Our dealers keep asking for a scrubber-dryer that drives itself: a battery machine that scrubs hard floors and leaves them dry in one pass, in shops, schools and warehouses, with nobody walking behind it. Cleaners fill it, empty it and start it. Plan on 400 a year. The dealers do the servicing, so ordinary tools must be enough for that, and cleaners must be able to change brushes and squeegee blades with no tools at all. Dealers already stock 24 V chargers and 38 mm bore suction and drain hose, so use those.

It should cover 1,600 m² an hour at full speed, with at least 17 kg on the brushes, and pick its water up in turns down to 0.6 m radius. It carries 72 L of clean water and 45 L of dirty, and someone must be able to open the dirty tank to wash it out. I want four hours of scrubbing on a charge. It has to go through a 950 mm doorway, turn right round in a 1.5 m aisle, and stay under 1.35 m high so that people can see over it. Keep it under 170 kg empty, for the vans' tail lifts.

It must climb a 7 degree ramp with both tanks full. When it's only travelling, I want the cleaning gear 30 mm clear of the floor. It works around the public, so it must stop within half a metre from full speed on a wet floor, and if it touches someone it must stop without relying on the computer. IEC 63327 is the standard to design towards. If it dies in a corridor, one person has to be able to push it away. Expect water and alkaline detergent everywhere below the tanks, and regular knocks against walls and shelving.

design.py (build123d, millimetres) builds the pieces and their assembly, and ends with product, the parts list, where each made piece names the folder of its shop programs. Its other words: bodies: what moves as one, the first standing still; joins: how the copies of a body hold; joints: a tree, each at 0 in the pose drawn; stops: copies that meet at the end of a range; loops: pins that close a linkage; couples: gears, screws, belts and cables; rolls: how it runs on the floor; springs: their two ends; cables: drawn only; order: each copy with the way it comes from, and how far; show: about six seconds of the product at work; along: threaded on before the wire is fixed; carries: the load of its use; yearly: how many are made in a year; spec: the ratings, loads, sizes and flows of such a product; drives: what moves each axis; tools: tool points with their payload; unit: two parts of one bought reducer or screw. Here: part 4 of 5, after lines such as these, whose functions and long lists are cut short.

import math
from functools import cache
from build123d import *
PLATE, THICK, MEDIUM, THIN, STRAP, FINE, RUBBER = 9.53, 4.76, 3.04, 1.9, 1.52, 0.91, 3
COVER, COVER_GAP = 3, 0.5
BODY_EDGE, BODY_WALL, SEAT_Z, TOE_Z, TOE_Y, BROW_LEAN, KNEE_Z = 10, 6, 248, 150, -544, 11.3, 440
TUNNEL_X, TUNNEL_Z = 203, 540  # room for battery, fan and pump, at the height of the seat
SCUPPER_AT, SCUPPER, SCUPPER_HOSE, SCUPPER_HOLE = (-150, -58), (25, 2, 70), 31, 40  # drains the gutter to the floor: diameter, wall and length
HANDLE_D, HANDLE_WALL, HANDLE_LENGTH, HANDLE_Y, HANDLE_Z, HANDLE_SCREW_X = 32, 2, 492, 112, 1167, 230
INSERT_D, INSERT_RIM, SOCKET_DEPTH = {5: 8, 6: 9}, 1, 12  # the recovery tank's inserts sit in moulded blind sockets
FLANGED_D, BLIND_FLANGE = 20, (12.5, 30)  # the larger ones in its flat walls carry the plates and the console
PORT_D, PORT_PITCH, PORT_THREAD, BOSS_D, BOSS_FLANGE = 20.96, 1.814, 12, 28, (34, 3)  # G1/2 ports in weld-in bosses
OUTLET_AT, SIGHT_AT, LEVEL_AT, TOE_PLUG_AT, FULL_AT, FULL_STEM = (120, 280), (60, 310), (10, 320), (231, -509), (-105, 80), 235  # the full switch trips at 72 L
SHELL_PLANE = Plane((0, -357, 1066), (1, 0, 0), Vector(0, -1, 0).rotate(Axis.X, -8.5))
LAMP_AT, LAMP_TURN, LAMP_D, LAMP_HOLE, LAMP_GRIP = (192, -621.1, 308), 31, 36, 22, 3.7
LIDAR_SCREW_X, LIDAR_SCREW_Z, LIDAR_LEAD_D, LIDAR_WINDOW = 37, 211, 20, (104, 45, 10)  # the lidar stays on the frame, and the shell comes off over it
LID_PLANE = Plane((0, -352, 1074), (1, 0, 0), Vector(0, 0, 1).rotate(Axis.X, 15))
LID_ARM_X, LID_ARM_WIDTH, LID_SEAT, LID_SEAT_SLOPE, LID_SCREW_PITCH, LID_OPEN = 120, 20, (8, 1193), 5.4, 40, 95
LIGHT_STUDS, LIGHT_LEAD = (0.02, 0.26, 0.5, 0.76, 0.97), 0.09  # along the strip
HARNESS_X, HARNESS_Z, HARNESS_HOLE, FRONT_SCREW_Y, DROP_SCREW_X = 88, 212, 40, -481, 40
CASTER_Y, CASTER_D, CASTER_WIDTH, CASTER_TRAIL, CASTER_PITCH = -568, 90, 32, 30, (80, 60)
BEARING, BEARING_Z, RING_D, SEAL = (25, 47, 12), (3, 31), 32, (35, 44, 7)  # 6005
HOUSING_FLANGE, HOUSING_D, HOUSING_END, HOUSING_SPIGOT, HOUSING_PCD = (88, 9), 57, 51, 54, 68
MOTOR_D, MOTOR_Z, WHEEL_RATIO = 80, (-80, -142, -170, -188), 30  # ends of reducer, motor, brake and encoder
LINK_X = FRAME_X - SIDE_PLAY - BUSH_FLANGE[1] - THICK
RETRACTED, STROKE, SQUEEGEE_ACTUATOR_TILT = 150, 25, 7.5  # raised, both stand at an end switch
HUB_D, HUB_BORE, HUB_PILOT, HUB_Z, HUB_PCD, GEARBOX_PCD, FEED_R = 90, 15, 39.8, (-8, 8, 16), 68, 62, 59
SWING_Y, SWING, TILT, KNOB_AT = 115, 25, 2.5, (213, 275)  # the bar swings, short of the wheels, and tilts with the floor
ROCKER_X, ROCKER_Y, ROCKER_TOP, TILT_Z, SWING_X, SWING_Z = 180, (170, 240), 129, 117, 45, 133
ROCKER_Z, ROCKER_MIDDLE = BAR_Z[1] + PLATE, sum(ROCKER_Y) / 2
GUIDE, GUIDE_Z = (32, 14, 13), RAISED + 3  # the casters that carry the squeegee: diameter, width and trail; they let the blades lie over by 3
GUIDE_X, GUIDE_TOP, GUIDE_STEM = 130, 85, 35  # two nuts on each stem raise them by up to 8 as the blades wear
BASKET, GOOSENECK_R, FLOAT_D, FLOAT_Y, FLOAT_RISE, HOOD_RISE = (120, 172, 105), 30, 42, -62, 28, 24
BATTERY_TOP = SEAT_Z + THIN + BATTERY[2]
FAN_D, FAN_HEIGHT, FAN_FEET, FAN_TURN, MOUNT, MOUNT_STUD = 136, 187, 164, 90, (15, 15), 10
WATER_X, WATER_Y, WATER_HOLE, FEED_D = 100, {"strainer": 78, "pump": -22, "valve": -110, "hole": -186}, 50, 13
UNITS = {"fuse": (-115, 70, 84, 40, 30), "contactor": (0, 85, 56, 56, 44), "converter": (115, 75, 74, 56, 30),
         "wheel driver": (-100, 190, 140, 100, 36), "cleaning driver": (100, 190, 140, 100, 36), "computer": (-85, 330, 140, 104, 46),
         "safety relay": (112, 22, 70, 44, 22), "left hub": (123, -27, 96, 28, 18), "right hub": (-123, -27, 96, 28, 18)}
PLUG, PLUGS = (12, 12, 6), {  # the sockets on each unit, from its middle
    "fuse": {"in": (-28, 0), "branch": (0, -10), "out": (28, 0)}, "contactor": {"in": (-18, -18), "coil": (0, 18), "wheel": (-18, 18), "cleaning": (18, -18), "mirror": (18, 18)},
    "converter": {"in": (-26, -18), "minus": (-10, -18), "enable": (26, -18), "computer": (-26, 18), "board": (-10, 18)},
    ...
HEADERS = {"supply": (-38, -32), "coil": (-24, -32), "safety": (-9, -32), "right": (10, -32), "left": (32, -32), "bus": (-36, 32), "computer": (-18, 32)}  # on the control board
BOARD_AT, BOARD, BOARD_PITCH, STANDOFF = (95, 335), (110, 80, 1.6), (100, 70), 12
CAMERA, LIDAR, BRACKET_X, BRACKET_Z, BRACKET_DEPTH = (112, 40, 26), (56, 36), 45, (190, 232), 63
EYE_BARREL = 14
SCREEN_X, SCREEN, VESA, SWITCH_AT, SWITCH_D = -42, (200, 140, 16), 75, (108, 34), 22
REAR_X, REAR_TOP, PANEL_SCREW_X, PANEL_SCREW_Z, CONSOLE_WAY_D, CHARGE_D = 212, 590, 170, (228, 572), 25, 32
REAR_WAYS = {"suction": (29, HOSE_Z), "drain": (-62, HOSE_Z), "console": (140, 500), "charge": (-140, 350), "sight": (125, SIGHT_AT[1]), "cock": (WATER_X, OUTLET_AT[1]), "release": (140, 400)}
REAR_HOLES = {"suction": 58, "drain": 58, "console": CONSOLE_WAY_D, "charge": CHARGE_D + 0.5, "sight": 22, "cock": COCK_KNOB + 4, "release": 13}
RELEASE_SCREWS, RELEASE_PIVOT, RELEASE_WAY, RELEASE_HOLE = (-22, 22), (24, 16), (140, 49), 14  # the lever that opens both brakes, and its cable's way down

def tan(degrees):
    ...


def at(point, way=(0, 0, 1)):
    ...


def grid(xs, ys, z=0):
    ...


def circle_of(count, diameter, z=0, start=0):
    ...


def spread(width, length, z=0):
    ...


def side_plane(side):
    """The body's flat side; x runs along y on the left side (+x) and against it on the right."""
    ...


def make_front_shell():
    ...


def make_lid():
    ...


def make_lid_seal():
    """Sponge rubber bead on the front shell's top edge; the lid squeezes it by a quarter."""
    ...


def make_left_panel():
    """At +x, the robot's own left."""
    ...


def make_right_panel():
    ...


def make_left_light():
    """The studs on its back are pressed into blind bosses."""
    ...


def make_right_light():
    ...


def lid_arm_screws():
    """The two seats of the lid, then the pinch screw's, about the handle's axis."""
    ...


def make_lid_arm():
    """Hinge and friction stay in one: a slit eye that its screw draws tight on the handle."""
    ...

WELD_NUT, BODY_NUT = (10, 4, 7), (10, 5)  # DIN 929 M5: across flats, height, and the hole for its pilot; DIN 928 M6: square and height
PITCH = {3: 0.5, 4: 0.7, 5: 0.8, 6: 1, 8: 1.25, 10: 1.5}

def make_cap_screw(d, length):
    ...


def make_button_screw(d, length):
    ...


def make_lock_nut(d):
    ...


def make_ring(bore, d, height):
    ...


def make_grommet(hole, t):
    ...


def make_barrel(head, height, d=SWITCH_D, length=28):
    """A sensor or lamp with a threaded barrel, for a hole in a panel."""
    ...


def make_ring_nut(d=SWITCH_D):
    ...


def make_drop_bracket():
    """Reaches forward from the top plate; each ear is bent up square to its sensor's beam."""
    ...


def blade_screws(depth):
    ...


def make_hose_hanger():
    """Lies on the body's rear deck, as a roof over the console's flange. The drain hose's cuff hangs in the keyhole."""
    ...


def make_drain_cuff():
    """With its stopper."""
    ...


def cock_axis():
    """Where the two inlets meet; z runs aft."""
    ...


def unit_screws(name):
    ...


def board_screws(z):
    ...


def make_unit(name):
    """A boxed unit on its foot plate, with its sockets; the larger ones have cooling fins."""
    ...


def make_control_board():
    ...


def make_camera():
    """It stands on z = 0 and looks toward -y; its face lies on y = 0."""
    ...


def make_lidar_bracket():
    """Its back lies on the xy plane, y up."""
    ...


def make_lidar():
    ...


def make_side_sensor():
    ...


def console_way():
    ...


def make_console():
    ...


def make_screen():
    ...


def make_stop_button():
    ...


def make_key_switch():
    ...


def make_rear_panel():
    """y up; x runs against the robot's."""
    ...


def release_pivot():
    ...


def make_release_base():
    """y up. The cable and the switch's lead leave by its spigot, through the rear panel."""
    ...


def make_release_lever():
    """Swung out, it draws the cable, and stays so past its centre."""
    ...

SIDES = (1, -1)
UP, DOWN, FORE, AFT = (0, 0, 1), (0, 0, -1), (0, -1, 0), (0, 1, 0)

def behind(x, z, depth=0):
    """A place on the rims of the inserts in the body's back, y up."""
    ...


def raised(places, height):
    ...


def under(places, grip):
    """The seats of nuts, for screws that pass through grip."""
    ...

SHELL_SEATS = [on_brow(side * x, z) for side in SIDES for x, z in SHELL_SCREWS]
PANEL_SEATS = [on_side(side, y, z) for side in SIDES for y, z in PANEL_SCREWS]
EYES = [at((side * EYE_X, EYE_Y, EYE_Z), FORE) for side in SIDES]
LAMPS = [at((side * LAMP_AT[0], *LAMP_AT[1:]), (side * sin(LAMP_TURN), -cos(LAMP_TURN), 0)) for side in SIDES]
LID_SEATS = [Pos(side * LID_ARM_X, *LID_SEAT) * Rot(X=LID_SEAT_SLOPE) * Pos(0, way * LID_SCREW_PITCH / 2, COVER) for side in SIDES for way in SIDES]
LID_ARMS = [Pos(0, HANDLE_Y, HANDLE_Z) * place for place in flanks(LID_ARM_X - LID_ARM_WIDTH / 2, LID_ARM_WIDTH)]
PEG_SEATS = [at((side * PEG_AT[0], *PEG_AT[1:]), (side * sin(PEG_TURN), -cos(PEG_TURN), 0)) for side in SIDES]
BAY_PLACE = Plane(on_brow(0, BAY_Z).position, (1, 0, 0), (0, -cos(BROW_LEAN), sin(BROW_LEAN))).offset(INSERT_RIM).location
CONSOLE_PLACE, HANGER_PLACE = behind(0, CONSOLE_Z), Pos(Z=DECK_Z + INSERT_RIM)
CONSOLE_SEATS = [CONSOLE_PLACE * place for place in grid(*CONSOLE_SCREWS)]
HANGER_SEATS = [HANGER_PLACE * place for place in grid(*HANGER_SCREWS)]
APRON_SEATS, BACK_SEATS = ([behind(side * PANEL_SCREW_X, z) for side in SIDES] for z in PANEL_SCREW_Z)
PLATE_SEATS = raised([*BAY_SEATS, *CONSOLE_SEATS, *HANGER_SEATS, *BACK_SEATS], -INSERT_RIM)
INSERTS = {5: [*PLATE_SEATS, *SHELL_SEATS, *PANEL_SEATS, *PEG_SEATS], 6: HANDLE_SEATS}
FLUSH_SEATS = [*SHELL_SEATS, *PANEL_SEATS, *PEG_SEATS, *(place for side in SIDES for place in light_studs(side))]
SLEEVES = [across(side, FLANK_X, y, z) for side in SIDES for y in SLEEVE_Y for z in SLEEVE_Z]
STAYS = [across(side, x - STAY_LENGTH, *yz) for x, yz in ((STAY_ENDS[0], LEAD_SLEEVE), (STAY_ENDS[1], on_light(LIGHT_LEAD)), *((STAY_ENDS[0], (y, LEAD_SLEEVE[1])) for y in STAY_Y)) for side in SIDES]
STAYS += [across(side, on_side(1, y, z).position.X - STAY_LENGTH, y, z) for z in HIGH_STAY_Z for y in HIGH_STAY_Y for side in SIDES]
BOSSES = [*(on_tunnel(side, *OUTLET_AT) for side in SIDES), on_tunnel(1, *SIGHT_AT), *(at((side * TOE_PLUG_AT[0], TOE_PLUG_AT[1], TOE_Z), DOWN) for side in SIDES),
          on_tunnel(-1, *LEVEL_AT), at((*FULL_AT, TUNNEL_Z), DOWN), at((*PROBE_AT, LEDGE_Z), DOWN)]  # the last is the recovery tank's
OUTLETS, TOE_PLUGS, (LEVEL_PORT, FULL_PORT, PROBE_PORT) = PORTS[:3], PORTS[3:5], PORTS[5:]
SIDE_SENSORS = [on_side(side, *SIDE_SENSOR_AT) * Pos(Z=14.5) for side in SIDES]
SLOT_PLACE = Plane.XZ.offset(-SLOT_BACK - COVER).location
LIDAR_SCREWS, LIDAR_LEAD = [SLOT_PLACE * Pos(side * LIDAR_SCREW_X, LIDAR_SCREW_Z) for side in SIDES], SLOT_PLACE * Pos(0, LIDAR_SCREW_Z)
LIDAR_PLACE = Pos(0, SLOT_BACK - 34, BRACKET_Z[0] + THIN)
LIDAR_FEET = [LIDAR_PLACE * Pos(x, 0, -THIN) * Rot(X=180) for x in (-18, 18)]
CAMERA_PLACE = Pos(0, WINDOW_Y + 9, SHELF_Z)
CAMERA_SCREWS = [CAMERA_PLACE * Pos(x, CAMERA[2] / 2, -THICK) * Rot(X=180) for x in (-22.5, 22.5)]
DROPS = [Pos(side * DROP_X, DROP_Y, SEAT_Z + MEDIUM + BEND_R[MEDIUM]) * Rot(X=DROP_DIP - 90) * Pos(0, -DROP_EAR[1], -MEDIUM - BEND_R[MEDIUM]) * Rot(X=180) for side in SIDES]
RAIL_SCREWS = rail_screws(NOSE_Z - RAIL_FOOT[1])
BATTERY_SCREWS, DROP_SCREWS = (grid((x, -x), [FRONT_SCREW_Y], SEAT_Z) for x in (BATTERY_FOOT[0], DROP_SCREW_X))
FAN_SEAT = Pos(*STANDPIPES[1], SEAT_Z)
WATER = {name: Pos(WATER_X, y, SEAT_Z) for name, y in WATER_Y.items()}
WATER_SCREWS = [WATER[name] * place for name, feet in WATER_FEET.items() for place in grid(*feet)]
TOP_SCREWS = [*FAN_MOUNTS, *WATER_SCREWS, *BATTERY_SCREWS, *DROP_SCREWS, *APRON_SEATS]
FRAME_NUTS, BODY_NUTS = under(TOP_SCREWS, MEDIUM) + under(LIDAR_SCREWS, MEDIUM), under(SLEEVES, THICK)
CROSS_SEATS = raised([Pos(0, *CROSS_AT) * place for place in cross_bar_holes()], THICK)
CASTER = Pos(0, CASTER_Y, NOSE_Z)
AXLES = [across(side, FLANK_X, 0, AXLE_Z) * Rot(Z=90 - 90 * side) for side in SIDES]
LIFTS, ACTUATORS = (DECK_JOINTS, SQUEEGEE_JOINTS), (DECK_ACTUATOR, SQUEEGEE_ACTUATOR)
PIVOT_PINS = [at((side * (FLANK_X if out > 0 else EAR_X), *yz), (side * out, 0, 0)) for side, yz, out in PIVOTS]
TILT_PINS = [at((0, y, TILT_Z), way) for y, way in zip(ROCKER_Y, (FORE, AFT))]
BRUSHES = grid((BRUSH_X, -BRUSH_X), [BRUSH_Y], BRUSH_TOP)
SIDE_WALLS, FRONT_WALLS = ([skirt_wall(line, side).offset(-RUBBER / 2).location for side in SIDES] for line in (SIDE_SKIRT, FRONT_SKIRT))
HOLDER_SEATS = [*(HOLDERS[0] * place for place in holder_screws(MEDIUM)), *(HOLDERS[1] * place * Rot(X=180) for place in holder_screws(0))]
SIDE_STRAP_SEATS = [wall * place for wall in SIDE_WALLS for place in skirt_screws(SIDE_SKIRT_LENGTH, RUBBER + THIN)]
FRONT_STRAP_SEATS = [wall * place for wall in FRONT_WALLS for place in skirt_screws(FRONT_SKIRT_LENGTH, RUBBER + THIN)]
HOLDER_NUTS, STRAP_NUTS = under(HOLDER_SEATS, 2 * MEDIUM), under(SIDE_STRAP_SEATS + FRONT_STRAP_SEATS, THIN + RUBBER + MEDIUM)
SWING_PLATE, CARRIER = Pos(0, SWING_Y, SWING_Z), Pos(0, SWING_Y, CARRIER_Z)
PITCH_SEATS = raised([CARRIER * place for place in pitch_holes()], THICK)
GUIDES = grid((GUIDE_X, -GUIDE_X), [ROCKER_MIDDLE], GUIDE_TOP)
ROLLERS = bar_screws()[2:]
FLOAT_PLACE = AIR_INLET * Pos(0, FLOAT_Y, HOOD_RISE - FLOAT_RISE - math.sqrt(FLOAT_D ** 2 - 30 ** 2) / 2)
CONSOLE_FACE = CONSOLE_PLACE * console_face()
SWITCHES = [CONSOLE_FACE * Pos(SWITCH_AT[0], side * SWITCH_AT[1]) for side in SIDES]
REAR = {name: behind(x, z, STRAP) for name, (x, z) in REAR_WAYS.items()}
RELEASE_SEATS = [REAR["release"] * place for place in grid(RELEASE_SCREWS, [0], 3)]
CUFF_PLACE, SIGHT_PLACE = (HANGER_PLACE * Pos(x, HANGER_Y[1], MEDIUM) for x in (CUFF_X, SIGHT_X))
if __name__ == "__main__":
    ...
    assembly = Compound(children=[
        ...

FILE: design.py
        BAY_PLACE * Pos(*UNITS["converter"][:2], THICK) * make_unit("converter"),  # Converter-1
        BAY_PLACE * Pos(*UNITS["contactor"][:2], THICK) * make_unit("contactor"),  # Contactor-1
        BAY_PLACE * Pos(*UNITS["fuse"][:2], THICK) * make_unit("fuse"),  # Fuse box-1
        BAY_PLACE * Pos(*UNITS["computer"][:2], THICK) * make_unit("computer"),  # Computer-1
        BAY_PLACE * Pos(*UNITS["safety relay"][:2], THICK) * make_unit("safety relay"),  # Safety relay-1
        *[BAY_PLACE * Pos(*UNITS[name][:2], THICK) * make_unit("left hub") for name in ("left hub", "right hub")],  # Sensor hub
        *[BAY_PLACE * place * make_button_screw(4, 8) for name in UNITS for place in unit_screws(name)],  # Unit screw
        *[BAY_PLACE * place * make_ring(3, 4.2, STANDOFF) for place in board_screws(0)],  # Standoff
        BAY_PLACE * Pos(*BOARD_AT, STANDOFF) * make_control_board(),  # Control board-1
        *[BAY_PLACE * place * make_button_screw(3, 8) for place in board_screws(STANDOFF + BOARD[2])],  # Board screw
        CAMERA_PLACE * make_camera(),  # Camera-1
        *[place * make_button_screw(4, 10) for place in CAMERA_SCREWS],  # Camera screw
        SLOT_PLACE * make_lidar_bracket(),  # Lidar bracket-1
        LIDAR_PLACE * make_lidar(),  # Lidar-1
        *[place * make_button_screw(3, 6) for place in LIDAR_FEET],  # Lidar screw
        *[place * make_button_screw(5, 12) for place in raised(LIDAR_SCREWS, THIN) + raised(DROP_SCREWS, MEDIUM)],  # Bracket screw
        Pos(Z=SEAT_Z) * make_drop_bracket(),  # Drop bracket-1
        *[place * make_barrel(28, 5, length=EYE_BARREL) for place in EYES],  # Front sensor
        *[place * make_barrel(LAMP_D, 4) for place in LAMPS],  # Lamp
        *[place * make_barrel(27, 2) for place in DROPS],  # Drop sensor
        *[place * make_side_sensor() for place in SIDE_SENSORS],  # Side sensor
        *[place * Pos(Z=-t - 5) * make_ring_nut() for places, t in ((EYES, COVER), (LAMPS, LAMP_GRIP), (DROPS, MEDIUM), (SWITCHES, COVER)) for place in places],  # Ring nut
        # Rear
        CONSOLE_PLACE * make_console(),  # Console-1
        CONSOLE_FACE * Pos(SCREEN_X, 0) * make_screen(),  # Screen-1
        *[CONSOLE_FACE * Pos(SCREEN_X, 0) * place * Rot(X=180) * make_button_screw(4, 8) for place in spread(VESA, VESA, -COVER)],  # Screen screw
        SWITCHES[0] * make_stop_button(),  # Stop button-1
        SWITCHES[1] * make_key_switch(),  # Key switch-1
        CONSOLE_PLACE * console_way() * make_grommet(CONSOLE_WAY_D, COVER),  # Console grommet-1
        behind(0, 0) * make_rear_panel(),  # Rear panel-1
        *[REAR[name] * make_grommet(REAR_HOLES[name], STRAP) for name in ("suction", "drain")],  # Hose grommet
        REAR["console"] * make_grommet(CONSOLE_WAY_D, STRAP),  # Lead grommet-1
        REAR["sight"] * make_grommet(REAR_HOLES["sight"], STRAP),  # Sight grommet-1
        SIGHT_PLACE * make_grommet(REAR_HOLES["sight"], MEDIUM),  # Hanger grommet-1
        REAR["release"] * make_release_base(),  # Release base-1
        REAR["release"] * make_release_lever(),  # Release lever-1
        *[place * make_button_screw(5, 12) for place in RELEASE_SEATS],  # Release screw
        *[place * make_lock_nut(5) for place in under(RELEASE_SEATS, 3 + STRAP)],  # Release nut
        REAR["charge"] * make_barrel(46, 12, CHARGE_D),  # Charge socket-1
        under([REAR["charge"]], STRAP)[0] * make_ring_nut(CHARGE_D),  # Socket nut-1
        HANGER_PLACE * make_hose_hanger(),  # Hose hanger-1
        CUFF_PLACE * make_drain_cuff(),  # Drain cuff-1
        *[place * make_button_screw(5, 10) for place in raised(CONSOLE_SEATS, COVER) + raised(APRON_SEATS + BACK_SEATS, STRAP) + raised(HANGER_SEATS, MEDIUM)],  # Rear screw
        # Covers
        SHELL_PLANE.location * make_front_shell(),  # Front shell-1
        *[place * make_cap_screw(5, 10) for place in raised(SHELL_SEATS, INSERT_RIM + COVER)],  # Shell screw
        Location() * make_lid_seal(),  # Lid seal-1
        side_plane(1).offset(COVER_GAP).location * make_left_panel(),  # Left panel-1
        side_plane(-1).offset(COVER_GAP).location * make_right_panel(),  # Right panel-1
        *[place * make_button_screw(5, 10) for place in raised(PANEL_SEATS, INSERT_RIM + COVER)],  # Panel screw
        Location() * make_left_light(),  # Left light strip-1
        Location() * make_right_light(),  # Right light strip-1
        LID_PLANE.location * make_lid(),  # Lid-1
        *[place * make_lid_arm() for place in LID_ARMS],  # Lid arm
        *[place * make_button_screw(5, 16) for place in LID_SEATS],  # Lid screw
        *[place * lid_arm_screws()[2] * make_cap_screw(5, 30) for place in LID_ARMS],  # Pinch screw
    ])


# ---------------------------------------------------------------- product

def copies(name, *numbers):
    return [f"{name}-{k}" for k in numbers]


def first(name, count, start=1):
    return copies(name, *range(start, start + count))


def made(folder, material, finish, **words):
    return {"folder": folder, "material": material, "finish": finish, **words}


def bought(name, finish=None, material=None, grams=None, *threads):
    words = {"bought": name, "finish": finish, "material": material, "grams": grams, "threads": list(threads)}
    return {word: value for word, value in words.items() if value}


def thread(d, depth, place=Location(), male=False, pitch=None):
    """From the place, down its z axis."""
    return {"male": male, "d": d, "pitch": pitch or PITCH[d], "from": xyz(place), "to": xyz(place * Pos(Z=-depth))}


def xyz(place):
    return [round(v, 3) + 0 for v in (place.position if isinstance(place, Location) else place)]


def hinge(name, on, moves, place, axis=(1, 0, 0), **words):
    return {"name": name, "type": "hinge", "on": on, "moves": moves, "at": xyz(place), "axis": xyz(axis), **words}


def put(names, way=UP, travel=60, **words):
    """way is a direction, or a place whose z axis gives it."""
    return {"put": [names] if isinstance(names, str) else names, "from": [round(v, 5) + 0 for v in (Plane(way).z_dir if isinstance(way, Location) else way)], "travel": travel, **words}


def each(name, places, travel=40, start=1, sign=1):
    """Steps that bring each copy in along its place's z axis; those that come the same way share a step."""
    ways = {}
    for k, place in enumerate(places, start):
        ways.setdefault(tuple(round(sign * v, 5) + 0 for v in Plane(place).z_dir), []).append(f"{name}-{k}")
    return [put(names, way, travel) for way, names in ways.items()]


def group(name, *steps):
    return {"group": name, "steps": list(steps)}


STEEL, STAINLESS, TURNED, ALUMINIUM, ACETAL, RED_RUBBER = "mild steel S235", "stainless steel 304", "stainless steel 303", "aluminium 6061-T6", "acetal (POM)", "rubber NR"
BLACK, WHITE, DARK, CYAN, RED, LIGHT = "#1c1c1e paint", "white plastic", "#3a3a3c plastic", "#00e8f0 plastic", "#8f1016 rubber", "#d2d2d4 paint"
PLASTIC, BARE = "#1c1c1e plastic", "stainless steel"
GEARMOTOR = "brushless motor 24 V 300 W 3000 rpm with planetary gearbox 30:1, with spring-set brake and 1024-line encoder, hollow output 25"
BRUSH_GEARMOTOR, ACTUATOR = "gear motor 24 V 150 W, 11:1, 270 rpm, IP65", "self-locking linear actuator 24 V 20 W, 750 N, holding 2500 N, 25 mm stroke, with end switches"
SWIVEL, SMALL_SWIVEL, WHEEL = "swivel plate castor 90 x 32, 150 kg", "swivel stem castor 32 x 14, M8", "polyurethane drive wheel 205 x 61, keyed bore 25"
FAN, DISC, SHUT_OFF = "bypass suction motor 24 V 400 W, with its fan, in a foam-lined silencer", "disc brush 258, polypropylene bristles, with steel plate", "float shut-off for 38 pipe, with lint screen"
EDGE, FILTER = "rubber safety edge 28 x 32, 8.2 kOhm, with end caps, on an aluminium rail bent to order", "bowl strainer 80 mesh with two inlets and a plug cock"
RELEASE = "over-centre brake release lever with Bowden cable and switch"
BARREL, PORT = thread(SWITCH_D, 27, male=True, pitch=1), thread(PORT_D, PORT_THREAD, male=True, pitch=PORT_PITCH)
FLIP = Rot(X=180)

PIECES = {
    "Body": made("body", "HDPE", DARK), "Sleeve": made("sleeve", "HDPE", DARK), "Stay tube": made("stay_tube", "HDPE", DARK), "Fill pipe": made("fill_pipe", "HDPE", DARK),
    "Blind boss": made("blind_boss", "HDPE", DARK), "Large blind boss": made("large_blind_boss", "HDPE", DARK),
    "Scupper": made("scupper", "HDPE", DARK), "Front shell": made("front_shell", "ABS", WHITE), "Lid": made("lid", "ABS", WHITE),
    "Left panel": made("left_panel", "ABS", WHITE), "Right panel": made("right_panel", "ABS", WHITE), "Lid arm": made("lid_arm", ACETAL, PLASTIC), "Handle": made("handle", STEEL, BLACK),
    "Handle plug": made("handle_plug", ACETAL, PLASTIC), "Saddle": made("saddle", ACETAL, PLASTIC), "Cross bar": made("cross_bar", ALUMINIUM, "black anodised aluminium"),
    "Peg": made("peg", ACETAL, PLASTIC), "Console": made("console", "ABS", DARK), "Rear panel": made("rear_panel", STEEL, BLACK), "Hose hanger": made("hose_hanger", STEEL, BLACK),
    "Top plate": made("top_plate", STEEL, BLACK), "Side plate": made("side_plate", STEEL, BLACK), "Nose plate": made("nose_plate", STEEL, BLACK), "Post": made("post", STEEL, BLACK),
    "Lug": made("lug", STEEL, BLACK), "Battery tray": made("battery_tray", STEEL, BLACK), "Drop bracket": made("drop_bracket", STEEL, BLACK),
    "Bearing housing": made("bearing_housing", ALUMINIUM, "black anodised aluminium"), "Outer spacer": made("outer_spacer", ALUMINIUM, "aluminium"), "Inner spacer": made("inner_spacer", TURNED, BARE),
    "Wheel shaft": made("wheel_shaft", TURNED, BARE), "Wheel cap": made("wheel_cap", "PP", "#2c2c2e plastic"),
    "Link": made("link", STEEL, BLACK), "Lift link": made("lift_link", STEEL, BLACK), "Torque tube": made("torque_tube", STEEL, BLACK),
    "Deck lever": made("deck_lever", STEEL, BLACK), "Squeegee lever": made("squeegee_lever", STEEL, BLACK), "Deck spring": made("deck_spring", STAINLESS, BARE),
    "Bush": made("bush", ACETAL, PLASTIC), "Pivot pin": made("pivot_pin", TURNED, BARE), "Actuator pin": made("actuator_pin", TURNED, BARE),
    "Deck": made("deck", STAINLESS, BLACK), "Deck ear": made("deck_ear", STAINLESS, BLACK), "Brush hub": made("brush_hub", ALUMINIUM, "black anodised aluminium"),
    "Skirt holder": made("skirt_holder", STAINLESS, BLACK), "Side skirt": made("side_skirt", RED_RUBBER, RED), "Front skirt": made("front_skirt", RED_RUBBER, RED),
    "Side strap": made("side_strap", STAINLESS, "#3a3a3c paint"), "Front strap": made("front_strap", STAINLESS, BLACK),
    "Carrier": made("carrier", ALUMINIUM, "black anodised aluminium"), "Carrier ear": made("carrier_ear", STEEL, BLACK), "Tilt lug": made("tilt_lug", STAINLESS, BARE),
    "Rocker": made("rocker", STAINLESS, BARE), "Rocker arm": made("rocker_arm", STAINLESS, BARE),
    "Swing plate": made("swing_plate", STAINLESS, BARE), "Swing bush": made("swing_bush", ACETAL, PLASTIC), "Swing pin": made("swing_pin", TURNED, BARE),
    "Spring": made("spring", STAINLESS, BARE), "Squeegee bar": made("squeegee_bar", "aluminium A356", LIGHT), "Spigot": made("spigot", ALUMINIUM, LIGHT),
    "Front blade": made("front_blade", RED_RUBBER, RED), "Rear blade": made("rear_blade", RED_RUBBER, RED), "Front band": made("front_band", STAINLESS, BARE), "Rear band": made("rear_band", STAINLESS, BARE),
    "Roller": made("roller", "PP", "#2c2c2e plastic"), "Roller axle": made("roller_axle", TURNED, BARE),
    "Recovery tank": made("recovery_tank", "HDPE", DARK), "Standpipe": made("standpipe", "HDPE", DARK), "Drain pipe": made("drain_pipe", "HDPE", DARK), "Basket": made("basket", STAINLESS, BARE),
    "Tank cover": made("tank_cover", "acrylic", "clear"), "Gasket": made("gasket", "foam", "black foam"),
    "Bay plate": made("bay_plate", "aluminium 5052-H32", "aluminium"), "Lidar bracket": made("lidar_bracket", STEEL, BLACK), "Control board": made("control_board", "FR4", "green"),

    "Bumper": bought(EDGE, "#2c2c2e rubber", "rubber EPDM", 550), "Bumper rail": bought(EDGE, "black anodised aluminium", "aluminium 6063-T6", 340),
    "Caster plate": bought(SWIVEL, "blackened steel", STEEL, 380), "Caster fork": bought(SWIVEL, "blackened steel", STEEL, 420), "Caster wheel": bought(SWIVEL, "#343436 plastic", "PA6", 230),
    "Guide stem": bought(SMALL_SWIVEL, BARE, STAINLESS, 38, thread(8, GUIDE_STEM, Pos(Z=GUIDE_STEM), True)), "Guide fork": bought(SMALL_SWIVEL, BARE, STAINLESS, 35), "Guide wheel": bought(SMALL_SWIVEL, PLASTIC, "PA6", 12),
    "Reducer": bought(GEARMOTOR, BLACK, STEEL, 1700, *(thread(6, 15, place) for place in circle_of(4, HOUSING_PCD, -THICK, 45))), "Reducer output": bought(GEARMOTOR, "steel", STEEL, 450),

    "Wheel stator": bought(GEARMOTOR, BLACK, STEEL, 1450), "Wheel rotor": bought(GEARMOTOR, "steel", STEEL, 600), "Wheel brake": bought(GEARMOTOR, "zinc steel", STEEL, 650), "Wheel encoder": bought(GEARMOTOR, PLASTIC, "PA6", 60),
    "Wheel centre": bought(WHEEL, BLACK, "aluminium A356", 1250), "Tyre": bought(WHEEL, "#2a2a2c plastic", "TPU", 750),
    "Outer ring": bought("BEARING 6005"), "Inner ring": bought("BEARING 6005"), "Shaft seal": bought("radial lip seal 35 x 44 x 7", "black rubber", "rubber NBR", 9),
    "Key": bought("parallel key DIN 6885 A 8 x 7 x 28", "steel", "steel C45", 12), "Wheel washer": bought("washer 9 x 34 x 3", BARE, STAINLESS, 20), "Hub washer": bought("washer DIN 440 6.4 x 22 x 2", BARE, STAINLESS, 5),
    "Actuator": bought(ACTUATOR, PLASTIC, ALUMINIUM, 750), "Actuator rod": bought(ACTUATOR, BARE, STAINLESS, 200), "Clip": bought("DIN6799 8"),
    "Brush motor": bought(BRUSH_GEARMOTOR, BLACK, STEEL, 2900, *(thread(6, 12, place * FLIP) for place in circle_of(4, GEARBOX_PCD, 0, 45))),
    "Brush spindle": bought(BRUSH_GEARMOTOR, BARE, STAINLESS, 300, thread(6, 16, Pos(Z=HUB_Z[0] + 1) * FLIP)),
    "Brush": bought(DISC, "#0c0c5a plastic", "PP", 850), "Brush plate": bought(DISC, "zinc steel", STEEL, 60), "Magnet": bought("MAGNET 15x5"), "Drive pin": bought("grooved pin ISO 8740 8 x 16", BARE, TURNED, 6),
    "Nozzle": bought("swivel elbow M10x1 for 9 mm hose", "nickel", "brass CW617N", 25, thread(10, 9, male=True, pitch=1)),
    "Nozzle nut": bought("panel nut M10x1", "nickel", "brass CW617N", 5, thread(10, 5, Pos(Z=5), pitch=1)),
    "Spring anchor": bought("spring anchor M5", BARE, STAINLESS, 6, thread(5, THICK, male=True)), "Thumb screw": bought("knurled screw DIN 653 M5 x 10", BARE, STAINLESS, 11, thread(5, 10, male=True)),
    "Squeegee knob": bought("star knob 44 with stud M8 x 20", PLASTIC, "PA6", 37, thread(8, 20, male=True)), "Cover knob": bought("star knob 32 with stud M6 x 20", PLASTIC, "PA6", 18, thread(6, 20, male=True)),
    "Battery": bought("lithium iron phosphate battery 24 V 120 Ah, IP65, with management board, protection, thermistors, CAN and touch-proof plugs", "#4a5560 paint", STEEL, 26000),
    "Fan": bought(FAN, PLASTIC, "PA6", 2100), "Impeller": bought(FAN, "aluminium", ALUMINIUM, 450), "Air hose": bought("push-fit rubber connector for 38 pipe, with a funnel mouth", "black rubber", "rubber EPDM", 55),
    "Hose cuff": bought("push-on hose cuff 38", "black rubber", "TPE", 15), "Hose clamp": bought("worm-drive hose clamp 32 to 50", BARE, STAINLESS, 20),
    "Fan mount": bought("rubber buffer 15 x 15, M5 male and female", "black rubber", "rubber NR", 8, thread(5, MOUNT_STUD, male=True), thread(5, 7, Pos(Z=MOUNT[1]))),
    "Strainer": bought(FILTER, PLASTIC, "PP", 130), "Stopcock": bought(FILTER, "#1f5fbf plastic", "PP", 14), "Pump": bought("diaphragm pump 24 V 30 W, 0.3 to 1.5 L/min", PLASTIC, "PP", 750),
    "Valve": bought("solenoid valve 24 V 6 W, normally shut, two outlets", PLASTIC, "PA6", 160),
    "Boss": bought("weld-in tank boss G1/2", DARK, "HDPE", 4, thread(PORT_D, PORT_THREAD, Pos(Z=BOSS_FLANGE[1]), pitch=PORT_PITCH)), "Flanged boss": bought(f"spin-weld blind boss {FLANGED_D}, flange {BLIND_FLANGE[1]}", DARK, "HDPE", 5),
    "Full switch": bought("float switch G1/2 with 235 stem, reed contact", PLASTIC, "PP", 30, PORT),
    "Outlet": bought("hose nipple G1/2 with sealing ring", PLASTIC, "PP", 9, PORT), "Drain plug": bought("plug G1/2 with sealing ring", PLASTIC, "PP", 7, PORT),
    "Low-level switch": bought("float switch G1/2, reed contact", PLASTIC, "PP", 18, PORT), "High-level switch": bought("float switch G1/2 with 430 stem, reed contact", PLASTIC, "PP", 45, PORT),
    "Fill cap": bought("vented tank stopper 50", "#1f5fbf rubber", "rubber EPDM", 25), "Inlet elbow": bought("rubber return bend for 38 pipe", "black rubber", "rubber EPDM", 55),
    "Float cage": bought(SHUT_OFF, PLASTIC, "PP", 70), "Float": bought(SHUT_OFF, WHITE, "PP", 6), "Drain cuff": bought("drain hose cuff 38 with stopper", PLASTIC, "PVC", 80),
    "Insert": bought("knurled blind heat-set insert M5", "brass", "brass C360", 4, thread(5, 11.5)), "Large insert": bought("knurled blind heat-set insert M6", "brass", "brass C360", 5, thread(6, 11.5)),
    "Spacer tube": bought("spacer tube 6.4 x 8 x 60", BARE, STAINLESS, 9), "Lid seal": bought("sponge rubber edge seal", "black rubber", "foam", 12),
    **{name: bought(f"grommet {d}", "black rubber", "rubber EPDM", d / 8) for name, d in (("Harness grommet", HARNESS_HOLE), ("Lidar grommet", LIDAR_LEAD_D), ("Feed grommet", WATER_HOLE), ("Hose grommet", REAR_HOLES["drain"]),
                                                                                    ("Console grommet", CONSOLE_WAY_D), ("Lead grommet", CONSOLE_WAY_D), ("Release grommet", RELEASE_HOLE),
                                                                                    ("Sight grommet", REAR_HOLES["sight"]), ("Hanger grommet", REAR_HOLES["sight"]), ("Scupper grommet", SCUPPER_HOLE))},
    "Release base": bought(RELEASE, PLASTIC, "PA6", 90), "Release lever": bought(RELEASE, "#e8b800 plastic", "PA6", 30),
    "Wheel driver": bought("two-channel servo driver 24 V 2 x 40 A peak, CAN, with brake outputs and safe torque off", "black anodised aluminium", ALUMINIUM, 700),
    "Cleaning driver": bought("seven-channel motor driver 24 V 60 A, CAN, with soft start, and a fuse and a current limit on each output", "black anodised aluminium", ALUMINIUM, 700),
    "Converter": bought("DC/DC converter 24 V to 12 V 10 A, with enable input", "aluminium", ALUMINIUM, 280), "Contactor": bought("contactor 100 A, coil 12 V 4 W, with mirror contact and precharge", PLASTIC, "PA6", 330),
    "Fuse box": bought("fuse box with 80 A main and 7.5 A branch fuse", PLASTIC, "PA6", 110), "Computer": bought("fanless navigation computer 12 V 35 W with radio module", "aluminium", ALUMINIUM, 1100),
    "Safety relay": bought("two-channel safety relay 12 V 2 W, PL d, for stop button, 8.2 kOhm edge and two sensors, with contactor feedback", "#e8b800 plastic", "PA6", 120),
    "Sensor hub": bought("junction box with six M8 sockets, 12 V 2 A, IP67", PLASTIC, "PA6", 70),
    "Camera": bought("depth camera with inertial sensor, USB, 5 V 3 W", "#0a0a0a plastic", ALUMINIUM, 120, *(thread(4, 8, at((x, CAMERA[2] / 2, 0), DOWN)) for x in (-22.5, 22.5))),
    "Lidar": bought("lidar 12 V 3 W, Ethernet, with M12 plug on a lead", "#0a0a0a plastic", "PC", 130, *(thread(3, 6, place * FLIP) for place in grid((-18, 18), [0]))),
    "Front sensor": bought("short ultrasonic sensor M22, 12 V 0.3 W", "#0a0a0a plastic", "ABS", 16, thread(SWITCH_D, EYE_BARREL - 1, male=True, pitch=1)),
    "Drop sensor": bought("infrared distance sensor M22, 12 V 0.3 W, 1 m, with self-testing outputs that are on while it sees the floor", PLASTIC, "ABS", 25, BARREL),
    "Side sensor": bought("flush ultrasonic sensor 13, 12 V 0.2 W", PLASTIC, "ABS", 4), "Lamp": bought("LED lamp 36, M22, 12 V 1 W", CYAN, "PC", 22, BARREL),
    "Left light strip": bought("LED strip moulded in silicone, with studs, 12 V 6 W, 1.1 m", CYAN, "silicone", 55), "Right light strip": bought("LED strip moulded in silicone, with studs, 12 V 6 W, 1.1 m", CYAN, "silicone", 55),
    "Screen": bought("8 inch touchscreen 12 V 6 W, VESA 75", "#0a0a0a plastic", "ABS", 520, *(thread(4, 8, place * FLIP) for place in spread(VESA, VESA))),
    "Stop button": bought("latching emergency stop button 22, two opening contacts", "#d01818 plastic", "PA6", 55, BARREL), "Key switch": bought("key switch 22, two poles", "chrome", "zinc", 60, BARREL),
    "Charge socket": bought("charging socket M32, 24 V 50 A, with cap", PLASTIC, "PA6", 90, thread(CHARGE_D, 27, male=True, pitch=1.5)),
    "Socket nut": bought("panel nut M32x1.5", PLASTIC, "PA6", 3, thread(CHARGE_D, 5, Pos(Z=5), pitch=1.5)), "Ring nut": bought("panel nut M22x1", PLASTIC, "PA6", 2, thread(SWITCH_D, 5, Pos(Z=5), pitch=1)),
    "Standoff": bought(f"STANDOFF M3x{STANDOFF}"), "Height nut": bought("ISO4035 M8", BARE), "Pitch washer": bought("ISO7089 8", BARE),
    "Weld nut": bought("weld nut DIN 929 M5", BLACK, STEEL, 2, thread(5, WELD_NUT[1] + 0.7, Pos(Z=WELD_NUT[1]))), "Body nut": bought("weld nut DIN 928 M6", BLACK, STEEL, 3, thread(6, BODY_NUT[1], Pos(Z=BODY_NUT[1]))),
    **{f"{name} nut": bought(f"ISO7040 M{d}") for name, d in {"Caster": 8, "Guide": 8, "Holder": 6, "Strap": 5, "Release": 5}.items()},
    # In the frame, the drives, the deck and the squeegee, every screw without a lock nut or a knob is set with thread locker
    **{f"{name} screw": bought(size, BARE) for name, size in {
        "Caster": "ISO7380 M8x20", "Housing": "ISO4762 M6x25", "Wheel": "ISO7380 M8x20", "Motor": "ISO7380 M6x12", "Hub": "ISO7380 M6x16", "Swing": "ISO4762 M10x35", "Pitch": "ISO4017 M8x20",
        "Rail": "ISO7380 M5x8", "Battery": "ISO4762 M5x16", "Release": "ISO7380 M5x12",
        "Fan": "ISO7380 M5x8", "Foot": "ISO7380 M5x12", "Bay": "ISO4762 M5x12", "Unit": "ISO7380 M4x8", "Board": "ISO7380 M3x8", "Camera": "ISO7380 M4x10", "Lidar": "ISO7380 M3x6",
        "Screen": "ISO7380 M4x8", "Rear": "ISO7380 M5x10", "Shell": "ISO4762 M5x10", "Panel": "ISO7380 M5x10", "Lid": "ISO7380 M5x16", "Pinch": "ISO4762 M5x30"}.items()},
    **{f"{name} screw": bought(size, "blackened steel") for name, size in {
        "Holder": "ISO7380 M6x16", "Strap": "ISO7380 M5x16", "Roller": "ISO7380 M8x35", "Body": "ISO4762 M6x70", "Handle": "ISO7380 M6x45", "Peg": "ISO4762 M5x20", "Bracket": "ISO7380 M5x12",
        "Cross": "ISO4762 M8x20"}.items()},
}

# Pivots are numbered by lift, then lower and upper link, then left and right, then the frame's end and the other; the last two are the tilt's
HANDS, LIFTED, LEVER_COPIES = ("left", "right"), ("deck", "squeegee"), ("Deck lever-1", "Squeegee lever-1")
FAR_PINS = [copies("Pivot pin", *range(2 + 8 * k, 9 + 8 * k, 2)) + copies("Clip", *range(2 + 8 * k, 9 + 8 * k, 2)) for k in (0, 1)]
LINK_OF_BUSH = [f"{kind}-{2 * lift + hand + 1}" for lift in (0, 1) for kind in ("Lift link", "Link") for hand in (0, 1) for _ in (0, 1)] + first("Tilt lug", 2)
BAR_PARTS = ["Squeegee bar-1", "Spigot-1", "Hose cuff-1", "Front blade-1", "Rear blade-1", "Front band-1", "Rear band-1", *first("Thumb screw", 8), *first("Squeegee knob", 2), *first("Roller axle", 2), *first("Roller screw", 2)]

BODIES = {
    "frame": ["Top plate-1"], "caster": ["Caster fork-1"], "caster wheel": ["Caster wheel-1"], "fan": ["Impeller-1"], "float": ["Float-1"], "stopcock": ["Stopcock-1"], "release": ["Release lever-1"],
    "lid": ["Lid-1", *first("Lid arm", 2), *first("Lid screw", 4), *first("Pinch screw", 2)],
    "deck": ["Deck-1", *FAR_PINS[0], *first("Motor screw", 8), *first("Holder screw", 4), *first("Holder nut", 4), *first("Strap screw", 8), *first("Strap nut", 8),
             *(copy for name in ("Deck ear", "Brush motor", "Nozzle", "Nozzle nut", "Skirt holder", "Side skirt", "Side strap", "Front skirt", "Front strap") for copy in first(name, 2))],
    "squeegee": ["Carrier-1", *first("Carrier ear", 2), *first("Pitch washer", 4), *first("Pitch screw", 4), *FAR_PINS[1], "Swing pin-1", "Swing screw-1", *first("Spring anchor", 2)],
    "swing plate": ["Swing plate-1", *first("Swing bush", 2), *first("Tilt lug", 2), *first("Bush", 2, 17), *first("Spring anchor", 2, 3)],
    "bar": ["Rocker-1", *first("Rocker arm", 2), *first("Pivot pin", 2, 17), *first("Clip", 2, 21), *first("Guide stem", 2), *first("Guide nut", 2), *first("Height nut", 2), *BAR_PARTS],
}
for n, (hand, lift) in enumerate(zip(HANDS, LIFTED), 1):
    BODIES |= {
        f"{hand} wheel": [*(f"{name}-{n}" for name in ("Wheel shaft", "Inner spacer", "Reducer output", "Wheel centre", "Tyre", "Wheel washer", "Wheel screw", "Wheel cap")), *first("Inner ring", 2, 2 * n - 1), *first("Key", 2, 2 * n - 1)],
        f"{hand} rotor": [f"Wheel rotor-{n}"], f"{hand} roller": [f"Roller-{n}"], f"{hand} guide": [f"Guide fork-{n}"], f"{hand} guide wheel": [f"Guide wheel-{n}"],
        f"{hand} brush": [*(f"{name}-{n}" for name in ("Brush spindle", "Brush hub", "Hub washer", "Hub screw", "Brush", "Brush plate")), *first("Magnet", 3, 3 * n - 2), *first("Drive pin", 3, 3 * n - 2)],
        f"{lift} arm": [f"Torque tube-{n}", LEVER_COPIES[n - 1], *first("Lift link", 2, 2 * n - 1), *first("Bush", 4, 8 * n - 7)],
        f"{lift} actuator": [f"Actuator-{n}"], f"{lift} rod": [f"Actuator rod-{n}", f"Actuator pin-{2 * n}", f"Clip-{16 + 2 * n}"],
        **{f"{lift} {side} link": [f"Link-{2 * n - 1 + k}", *first("Bush", 2, 8 * n - 3 + 2 * k)] for k, side in enumerate(HANDS)},
    }

BLIND_BOSSES = [*first("Flanged boss", len(PLATE_SEATS)), *first("Blind boss", len(FLUSH_SEATS))]
JOINS = [
    # MIG welds on the steel, projection welds on its nuts, TIG on the deck and the squeegee, hot air on the tanks
    *(["Top plate-1", copy, "weld"] for copy in ("Side plate-1", "Side plate-2", "Nose plate-1", "Post-1", "Lug-1", "Battery tray-1")),
    *(["Top plate-1" if k <= len(TOP_SCREWS) else "Post-1", f"Weld nut-{k}", "weld"] for k in range(1, len(FRAME_NUTS) + 1)), *([f"Side plate-{(k + 3) // 4}", f"Body nut-{k}", "weld"] for k in range(1, 9)),
    *(["Nose plate-1", copy, "weld"] for copy in ("Side plate-1", "Side plate-2", "Post-1")),
    *([f"Torque tube-{n}", copy, "weld"] for n in (1, 2) for copy in (LEVER_COPIES[n - 1], *first("Lift link", 2, 2 * n - 1))),
    *(["Deck-1", copy, "weld"] for copy in first("Deck ear", 2)), ["Squeegee bar-1", "Spigot-1", "weld"],
    *(["Swing plate-1", copy, "weld"] for copy in first("Tilt lug", 2)), *(["Rocker-1", copy, "weld"] for copy in first("Rocker arm", 2)),
    *([copy, "Body-1", "weld"] for copy in (*first("Sleeve", len(SLEEVES)), *first("Stay tube", len(STAYS)), *first("Boss", 7), "Fill pipe-1", "Scupper-1", *BLIND_BOSSES, *first("Large blind boss", 2))),
    *([copy, "Recovery tank-1", "weld"] for copy in (*first("Standpipe", 2), "Drain pipe-1", "Boss-8")),
    *([boss, copy, "press"] for boss, copy in zip(BLIND_BOSSES, [*first("Insert", len(INSERTS[5])), *(f"{hand} light strip-1" for hand in ("Left", "Right") for _ in LIGHT_STUDS)])),
    *([f"Large blind boss-{k}", f"Large insert-{k}", "press"] for k in (1, 2)), *(["Recovery tank-1", copy, "press"] for copy in first("Large insert", 2, 3)), ["Fill pipe-1", "Fill cap-1", "press"],
    *([link, f"Bush-{k}", "press"] for k, link in enumerate(LINK_OF_BUSH, 1)),
    *([pin, f"Clip-{k}", "snap"] for k, pin in enumerate(first("Pivot pin", 16) + first("Actuator pin", 4) + first("Pivot pin", 2, 17), 1)),
    *([f"Bearing housing-{(k + 1) // 2}", f"Outer ring-{k}", "press"] for k in range(1, 5)), *([f"Wheel shaft-{(k + 1) // 2}", f"{name}-{k}", "press"] for name in ("Inner ring", "Key") for k in range(1, 5)),
    *([f"Brush hub-{(k + 2) // 3}", f"{name}-{k}", how] for name, how in (("Magnet", "glue"), ("Drive pin", "press")) for k in range(1, 7)),
    *([f"Brush plate-{(k + 2) // 3}", f"Magnet-{k}", "magnet"] for k in range(1, 7)),
    *([f"{a}-{n}", f"{b}-{n}", how] for n in (1, 2) for a, b, how in (("Bearing housing", "Shaft seal", "press"), ("Wheel centre", "Wheel cap", "snap"))),
    *(["Bay plate-1", copy, "press"] for copy in first("Standoff", 4)),
    ["Left panel-1", "Side sensor-1", "glue"], ["Right panel-1", "Side sensor-2", "glue"],
    ["Standpipe-2", "Float cage-1", "press"],  # pushed on by hand; its hose clamp holds it
    ["Standpipe-1", "Inlet elbow-1", "press"], ["Fan-1", "Air hose-1", "press"], ["Standpipe-2", "Air hose-1", "press"],
    *([pipe_copy, f"Hose cuff-{k}", "press"] for k, pipe_copy in enumerate(("Spigot-1", "Standpipe-1", "Drain pipe-1"), 1)),
    *([copy, f"Hose clamp-{k}", "clamp"] for k, copy in enumerate(("Air hose-1", "Hose cuff-3", "Float cage-1"), 1)),
    ["Recovery tank-1", "Body-1", "rests"], ["Basket-1", "Recovery tank-1", "rests"], ["Drain cuff-1", "Hose hanger-1", "rests"],
    ["Tank cover-1", "Gasket-1", "glue"], ["Front shell-1", "Lid seal-1", "glue"],
]

JOINTS = [
    hinge("caster swivel", "frame", "caster", CASTER, UP), hinge("caster wheel", "caster", "caster wheel", (0, CASTER_Y + CASTER_TRAIL, CASTER_D / 2)),
    hinge("fan", "frame", "fan", FAN_SEAT, UP),
    hinge("stopcock", "frame", "stopcock", WATER["strainer"] * cock_axis(), AFT, holds_by=["Stopcock-1", "Strainer-1"]),
    hinge("brake release", "frame", "release", REAR["release"] * release_pivot(), range=[0, 90], holds_by=["Release lever-1", "Release base-1"]),
    hinge("lid", "frame", "lid", (0, HANDLE_Y, HANDLE_Z), (-1, 0, 0), range=[0, LID_OPEN], holds_by=["Lid arm-1", "Handle-1"]),
    {"name": "float", "type": "slide", "on": "frame", "moves": "float", "at": xyz(FLOAT_PLACE), "axis": list(UP), "range": [0, FLOAT_RISE], "holds_by": "load"},
]
LOOPS = []
for lift, (fixed, far), (anchor, eye), travel, drop in zip(LIFTED, LIFTS, ACTUATORS, ([-STROKE, 0], [0, STROKE]), (27, 27.5)):
    JOINTS += [
        hinge(f"{lift} arm", "frame", f"{lift} arm", (LINK_X, *fixed[0]), range=[-drop, 0]), hinge(f"{lift} level", f"{lift} arm", lift, (LINK_X, *far[0]), range=[0, drop]),
        *(hinge(f"{lift} {hand} link", "frame", f"{lift} {hand} link", (side * LINK_X, *fixed[1]), range=[-drop, 0]) for hand, side in zip(HANDS, SIDES)),
        hinge(f"{lift} actuator", "frame", f"{lift} actuator", (0, *anchor), range=[-3, 3]),
        {"name": f"{lift} lift", "type": "slide", "on": f"{lift} actuator", "moves": f"{lift} rod", "at": xyz((0, *eye)), "axis": [round(v, 6) for v in (Vector(0, *eye) - Vector(0, *anchor)).normalized()], "range": travel},
    ]
    LOOPS += [{"between": [f"{lift} rod", f"{lift} arm"], "at": xyz((0, *eye)), "axis": [1, 0, 0]},
              *({"between": [f"{lift} {hand} link", lift], "at": xyz((side * LINK_X, *far[1])), "axis": [1, 0, 0]} for hand, side in zip(HANDS, SIDES))]
JOINTS += [hinge("swing", "squeegee", "swing plate", SWING_PLATE, UP, range=[-SWING, SWING]), hinge("bar tilt", "swing plate", "bar", (0, ROCKER_MIDDLE, TILT_Z), AFT, range=[-TILT, TILT])]
for hand, axle, brush, roller, guide in zip(HANDS, AXLES, BRUSHES, ROLLERS, GUIDES):
    JOINTS += [
        hinge(f"{hand} wheel", "frame", f"{hand} wheel", axle * Pos(Z=BEARING_Z[1])), hinge(f"{hand} rotor", "frame", f"{hand} rotor", axle * Pos(Z=MOTOR_Z[0])),
        hinge(f"{hand} brush", "deck", f"{hand} brush", brush * Pos(Z=30), UP), hinge(f"{hand} roller", "bar", f"{hand} roller", roller, UP),
        hinge(f"{hand} guide", "bar", f"{hand} guide", guide, UP), hinge(f"{hand} guide wheel", f"{hand} guide", f"{hand} guide wheel", guide * Pos(0, GUIDE[2], GUIDE_Z + GUIDE[0] / 2 - GUIDE_TOP)),
    ]


def drive_steps(n, axle):
    inward, pair = -Plane(axle).z_dir, (2 * n - 1, 2 * n)
    key_way = Plane(axle).x_dir
    return [
        group(f"axle {n}", put(f"Bearing housing-{n}"), put([f"Outer ring-{pair[1]}", f"Inner ring-{pair[1]}"], inward), put(f"Outer spacer-{n}", inward), put(f"Inner spacer-{n}", inward),
              put([f"Outer ring-{pair[0]}", f"Inner ring-{pair[0]}"], inward), put(f"Wheel shaft-{n}", inward, 90), put(f"Key-{pair[0]}", key_way, 20),
              {"put": [f"Key-{pair[1]}"], "path": [xyz(key_way * 5), xyz(inward * -40)]}, put(f"Shaft seal-{n}", axle)),
        {"put": [f"{name}-{n}" for name in ("Reducer", "Reducer output", "Wheel stator", "Wheel rotor", "Wheel brake", "Wheel encoder")], "path": [xyz(inward * 10), [0, 0, -150]]},
        put(f"@axle {n}", axle), put(first("Housing screw", 4, 4 * n - 3), axle), put([f"Wheel centre-{n}", f"Tyre-{n}"], axle, 70), put(f"Wheel washer-{n}", axle), put(f"Wheel screw-{n}", axle), put(f"Wheel cap-{n}", axle),
    ]


def pinned(numbers):
    return [*(put(f"Pivot pin-{k}", PIVOT_PINS[k - 1], 22) for k in numbers), put(copies("Clip", *numbers), DOWN, 18)]


def linkage_steps(n):
    """Bushes into the arm and the upper links, each built aside."""
    base = 8 * n - 8
    bushes = lambda *numbers: [put(f"Bush-{base + k}", PIVOT_PINS[base + k - 1], 20) for k in numbers]
    return [group(f"arm {n}", put(f"Torque tube-{n}"), put(LEVER_COPIES[n - 1], (1, 0, 0), 220), put(f"Lift link-{2 * n - 1}", (1, 0, 0)), put(f"Lift link-{2 * n}", (-1, 0, 0)), *bushes(1, 2, 3, 4)),
            group(f"link {2 * n - 1}", put(f"Link-{2 * n - 1}"), *bushes(5, 6)), group(f"link {2 * n}", put(f"Link-{2 * n}"), *bushes(7, 8))]


def hung_steps(n):
    return [put(f"@arm {n}", FORE), put([f"@link {2 * n - 1}", f"@link {2 * n}"], FORE), *pinned(range(8 * n - 6, 8 * n + 1, 2)),
            put([f"Actuator-{n}", f"Actuator rod-{n}"]), put(f"Actuator pin-{2 * n}", (1, 0, 0), 30), put(f"Clip-{16 + 2 * n}", UP, 18)]


def hanging_steps(n, name):
    """The unit rises into the frame, and is pinned there."""
    return [put(name, DOWN, 200), *pinned(range(8 * n - 7, 8 * n, 2)), {"put": [f"Actuator pin-{2 * n - 1}"], "path": [[40, 0, 0], [0, 130, 0], [0, 0, -200]]}, put(f"Clip-{15 + 2 * n}", DOWN, 18)]


def hub_steps(n):
    return group(f"hub {n}", put(f"Brush hub-{n}"), put(first("Magnet", 3, 3 * n - 2), DOWN), put(first("Drive pin", 3, 3 * n - 2), DOWN))


def panel_steps(n, hand):
    return [group(f"{hand} panel", put(f"{hand.title()} panel-1"), put(f"Side sensor-{n}", SIDE_SENSORS[n - 1])), put(f"@{hand} panel", SIDE_SENSORS[n - 1])]


ORDER = [
    put("Top plate-1"), *each("Weld nut", FRAME_NUTS[:-2], 15), put(first("Side plate", 2), DOWN, 90), *each("Body nut", BODY_NUTS, 15), put("Nose plate-1", DOWN),
    group("post", put("Post-1"), put(first("Weld nut", 2, len(TOP_SCREWS) + 1), AFT, 90)), put("@post", FORE), put("Lug-1", DOWN), put("Battery tray-1"),
    put(first("Harness grommet", 2), FORE, 20), put(["Feed grommet-1", "Release grommet-1", "Scupper grommet-1"]),
    put(["Caster plate-1", "Caster fork-1", "Caster wheel-1"], DOWN), put(first("Caster screw", 4), DOWN, 25), put(first("Caster nut", 4)),
    *linkage_steps(1), *linkage_steps(2), hub_steps(1), hub_steps(2),
    group("deck", put("Deck-1"), put(first("Deck ear", 2)), *hung_steps(1), put(first("Nozzle", 2)), put(first("Nozzle nut", 2), DOWN),
          *(put([f"Brush motor-{n}", f"Brush spindle-{n}"]) for n in (1, 2)), put(first("Motor screw", 8), DOWN), put(["@hub 1", "@hub 2"], DOWN), put(first("Hub washer", 2), DOWN), put(first("Hub screw", 2), DOWN),
          *each("Front skirt", FRONT_WALLS), *each("Front strap", FRONT_WALLS), *each("Strap screw", FRONT_STRAP_SEATS, start=5), *each("Strap nut", STRAP_NUTS[4:], 15, 5)),
    group("carrier", put("Carrier-1"), put("Carrier ear-1", (1, 0, 0)), put("Carrier ear-2", (-1, 0, 0)), *each("Pitch washer", PITCH_SEATS), *each("Pitch screw", PITCH_SEATS), *hung_steps(2), put(first("Spring anchor", 2), AFT),
          group("swing", put("Swing plate-1"), put(first("Tilt lug", 2), DOWN), put("Bush-17", FORE, 20), put("Bush-18", AFT, 20), put("Swing bush-1"), put("Swing bush-2", DOWN), put(first("Spring anchor", 2, 3))),
          put("@swing", DOWN), put("Swing pin-1", DOWN), put("Swing screw-1"), put(first("Spring", 2))),
    *hanging_steps(2, "@carrier"), *hanging_steps(1, "@deck"), put("Deck spring-1", (1, 0, 0), 40), put("Cross bar-1", DOWN, 120), *each("Cross screw", CROSS_SEATS),
    *drive_steps(1, AXLES[0]), *drive_steps(2, AXLES[1]),
    group("rocker", put("Rocker-1"), put(first("Rocker arm", 2), DOWN),
          *(group(f"guide {n}", put([f"Guide stem-{n}", f"Guide fork-{n}", f"Guide wheel-{n}"]), put(f"Height nut-{n}")) for n in (1, 2)), put(["@guide 1", "@guide 2"], DOWN), put(first("Guide nut", 2))),
    put("@rocker", DOWN), *each("Pivot pin", TILT_PINS, 22, 17), put(first("Clip", 2, 21), (1, 0, 0), 60),
    *each("Skirt holder", SIDE_WALLS), *each("Holder screw", HOLDER_SEATS), *each("Holder nut", HOLDER_NUTS, 15),
    *each("Side skirt", SIDE_WALLS), *each("Side strap", SIDE_WALLS), *each("Strap screw", SIDE_STRAP_SEATS), *each("Strap nut", STRAP_NUTS[:4], 15),
    put(["Strainer-1", "Stopcock-1"]), put("Pump-1"), put("Valve-1"), put(first("Foot screw", len(WATER_SCREWS))), put(first("Fan mount", 3)), put(["Fan-1", "Impeller-1"]), put(first("Fan screw", 3)),
    group("connector", put("Air hose-1"), put("Hose clamp-1", DOWN, 25)), put("@connector"),
    group("body", put("Body-1"), *each("Sleeve", SLEEVES, 80), *each("Stay tube", STAYS, 90), put("Fill pipe-1", UP, 340), put("Scupper-1", DOWN, 60),
          *each("Boss", BOSSES[:-1], 20), *each("Flanged boss", PLATE_SEATS, 25), *each("Blind boss", FLUSH_SEATS, 25), put(first("Large blind boss", 2)),
          *each("Insert", INSERTS[5], 20), put(first("Large insert", 2)), put(first("Drain plug", 2), DOWN),
          *each("Outlet", OUTLETS), put("Low-level switch-1", LEVEL_PORT), put("Full switch-1", DOWN, FULL_STEM + 10)),
    put("@body", UP, 420), *each("Spacer tube", SLEEVES, 90), *each("Body screw", SLEEVES, 90),
    group("tank", put("Recovery tank-1"), put([*first("Standpipe", 2), "Drain pipe-1", "Boss-8"], DOWN, 480), put(first("Large insert", 2, 3)), put("High-level switch-1", DOWN, 460),
          group("shut-off", put(["Float cage-1", "Float-1"]), put("Hose clamp-3", DOWN, 20)), put("@shut-off", UP, 130), put(first("Hose cuff", 2, 2), DOWN), put("Hose clamp-2", DOWN)),
    put("@tank", UP, 650), put("Basket-1", UP, 140), put("Inlet elbow-1"), group("cover", put("Tank cover-1"), put("Gasket-1", DOWN)), put("@cover"), put(first("Cover knob", 2)), put("Fill cap-1"),
    group("electronics", put("Bay plate-1"), put(first("Standoff", 4), BAY_PLACE * FLIP), put(["Wheel driver-1", "Cleaning driver-1", "Converter-1", "Contactor-1", "Fuse box-1", "Computer-1", "Control board-1"], BAY_PLACE),
          put(["Safety relay-1", *first("Sensor hub", 2)], BAY_PLACE),
          put(first("Unit screw", sum(len(unit_screws(name)) for name in UNITS)) + first("Board screw", 4), BAY_PLACE), put("Camera-1", FORE), put(first("Camera screw", 2), DOWN)),
    put("@electronics", BAY_PLACE), put(first("Bay screw", 4), BAY_PLACE),
    put("Battery-1", FORE, 300), put(first("Battery screw", 2)),
    group("drop", put("Drop bracket-1"), *each("Drop sensor", DROPS), *each("Ring nut", DROPS, start=5, sign=-1)), put("@drop"), put(first("Bracket screw", 2, 3)),
    group("lidar", put("Lidar bracket-1"), put("Lidar-1", FORE), put(first("Lidar screw", 2), DOWN)), put("@lidar", FORE, 100), put(first("Bracket screw", 2), FORE, 90), put("Lidar grommet-1", AFT, 20),
    group("console", put("Console-1"), put(["Screen-1", "Stop button-1", "Key switch-1"], CONSOLE_FACE), put(first("Screen screw", 4) + first("Ring nut", 2, 7), CONSOLE_FACE * FLIP, 35),
          put("Console grommet-1", CONSOLE_PLACE * console_way(), 15)),
    group("rear panel", put("Rear panel-1"), put([*first("Hose grommet", 2), "Lead grommet-1", "Sight grommet-1", "Charge socket-1"], AFT), put(["Release base-1", "Release lever-1"], AFT),
          put(first("Release screw", 2), AFT), put(["Socket nut-1", *first("Release nut", 2)], FORE)),
    put(["@console", "@rear panel"], AFT), put(first("Rear screw", 8), AFT), put("Hose hanger-1"), put([*first("Rear screw", 2, 9), "Hanger grommet-1", "Drain cuff-1"], UP, 30),
    *each("Peg", PEG_SEATS), *each("Peg screw", PEG_SEATS),
    put("Left light strip-1", (1, 0, 0)), put("Right light strip-1", (-1, 0, 0)), *panel_steps(1, "left"), *panel_steps(2, "right"), *each("Panel screw", PANEL_SEATS),
    group("shell", put("Front shell-1"), put(first("Front sensor", 2), FORE), put(first("Ring nut", 2), AFT), *each("Lamp", LAMPS), *each("Ring nut", LAMPS, start=3, sign=-1), put("Lid seal-1")),
    put("@shell", FORE, 200), *each("Shell screw", SHELL_SEATS), put(["Bumper-1", "Bumper rail-1"], FORE, 200), put(first("Rail screw", len(RAIL_SCREWS)), DOWN),
    group("handle", put("Handle-1"), put("Lid arm-1", (1, 0, 0), 150), put("Lid arm-2", (-1, 0, 0), 150), put(first("Pinch screw", 2)), put("Handle plug-1", (1, 0, 0)), put("Handle plug-2", (-1, 0, 0))),
    put(first("Saddle", 2)), put("@handle"), put(first("Handle screw", 2)), put("Lid-1", UP, 150), *each("Lid screw", LID_SEATS),
    *(put([f"Brush-{n}", f"Brush plate-{n}"], DOWN, 35) for n in (1, 2)),
    group("bar", put("Squeegee bar-1"), put("Spigot-1"), put("Front blade-1", FORE), put("Front band-1", FORE), put("Rear blade-1", AFT), put("Rear band-1", AFT), *each("Thumb screw", blade_screws(0)),
          put(first("Roller", 2)), put(first("Roller axle", 2)), put(first("Roller screw", 2))),
    put("@bar", AFT), put(first("Squeegee knob", 2)), put("Hose cuff-1"),
]


def cable(d, colour, *corners, end="frame"):
    """Straight runs between the corners, and bends of just over three diameters. The last point lies on the body named end."""
    spots = [p.position if isinstance(p, Location) else Vector(*p) for p in corners]
    ways = [(b - a).normalized() for a, b in zip(spots, spots[1:])]
    through = [(spots[0], ways[0])]
    for spot, u, v in zip(spots[1:], ways, ways[1:]):
        reach = 3.04 * d * tan(u.get_angle(v) / 2)
        through += [(spot - u * reach, u), (spot + v * reach, v)]
    through.append((spots[-1], ways[-1]))
    return {"d": d, "finish": f"{colour} rubber", "through": [[end if k == len(through) - 1 else "frame", xyz(spot), xyz(way)] for k, (spot, way) in enumerate(through)]}


def bay(x, y, height):
    return BAY_PLACE * Pos(x, y, height)


def plug(unit, name, height):
    """A socket in the bay, and the corner above it."""
    if unit == "board":
        (x, y), (u, v), top = BOARD_AT, HEADERS[name], STANDOFF + BOARD[2]
    else:
        (x, y, *_, depth), (u, v) = UNITS[unit], PLUGS[unit][name]
        top = THICK + depth + PLUG[2]
    return [bay(x + u, y + v, top), bay(x + u, y + v, height)]


def jumper(d, colour, height, a, b, *between):
    return cable(d, colour, *plug(*a, height), *(bay(*p, height) for p in between), *plug(*b, height)[::-1])


def descent(unit, name, height, x):
    """From a socket down past the camera's shelf, to the foot of the bay."""
    return [*plug(unit, name, height), bay(x, 40, height), bay(x, -65, height)]

def down_side(side, lane, z):
    """Down beside the battery's way out; the lanes lie 14 apart, in two rows."""
    x, y = side * (190 - 12 * (lane // 3)), -536 - 14 * (lane % 3)
    return [(x, y, TUNNEL_Z - 8), (x, y, z)]


def under_frame(side, lane, dx, dz):
    """On down, along the bulkhead, and through its grommet."""
    x, z = side * HARNESS_X + dx, HARNESS_Z + dz
    top, foot = down_side(side, lane, z)
    return [top, foot, (x, foot[1], z), (x, -478, z)]


def over_battery(x, y):
    return [(x, -570, ROOF_Z), (x, y, ROOF_Z)]


def to_console(dx, dz=0):
    (x, z), way = REAR_WAYS["console"], CONSOLE_PLACE * console_way() * Pos(Z=-1.5)
    return [(x + dx, -150, z + dz), (x + dx, 192, z + dz), Pos(dx, 0) * way * Pos(Z=60), Pos(dx, 0) * way * Pos(Z=-30)]


def to_battery(x, z, reach):
    return [(x, BATTERY_FACE - reach, BATTERY_TOP - z), (x, BATTERY_FACE, BATTERY_TOP - z)]
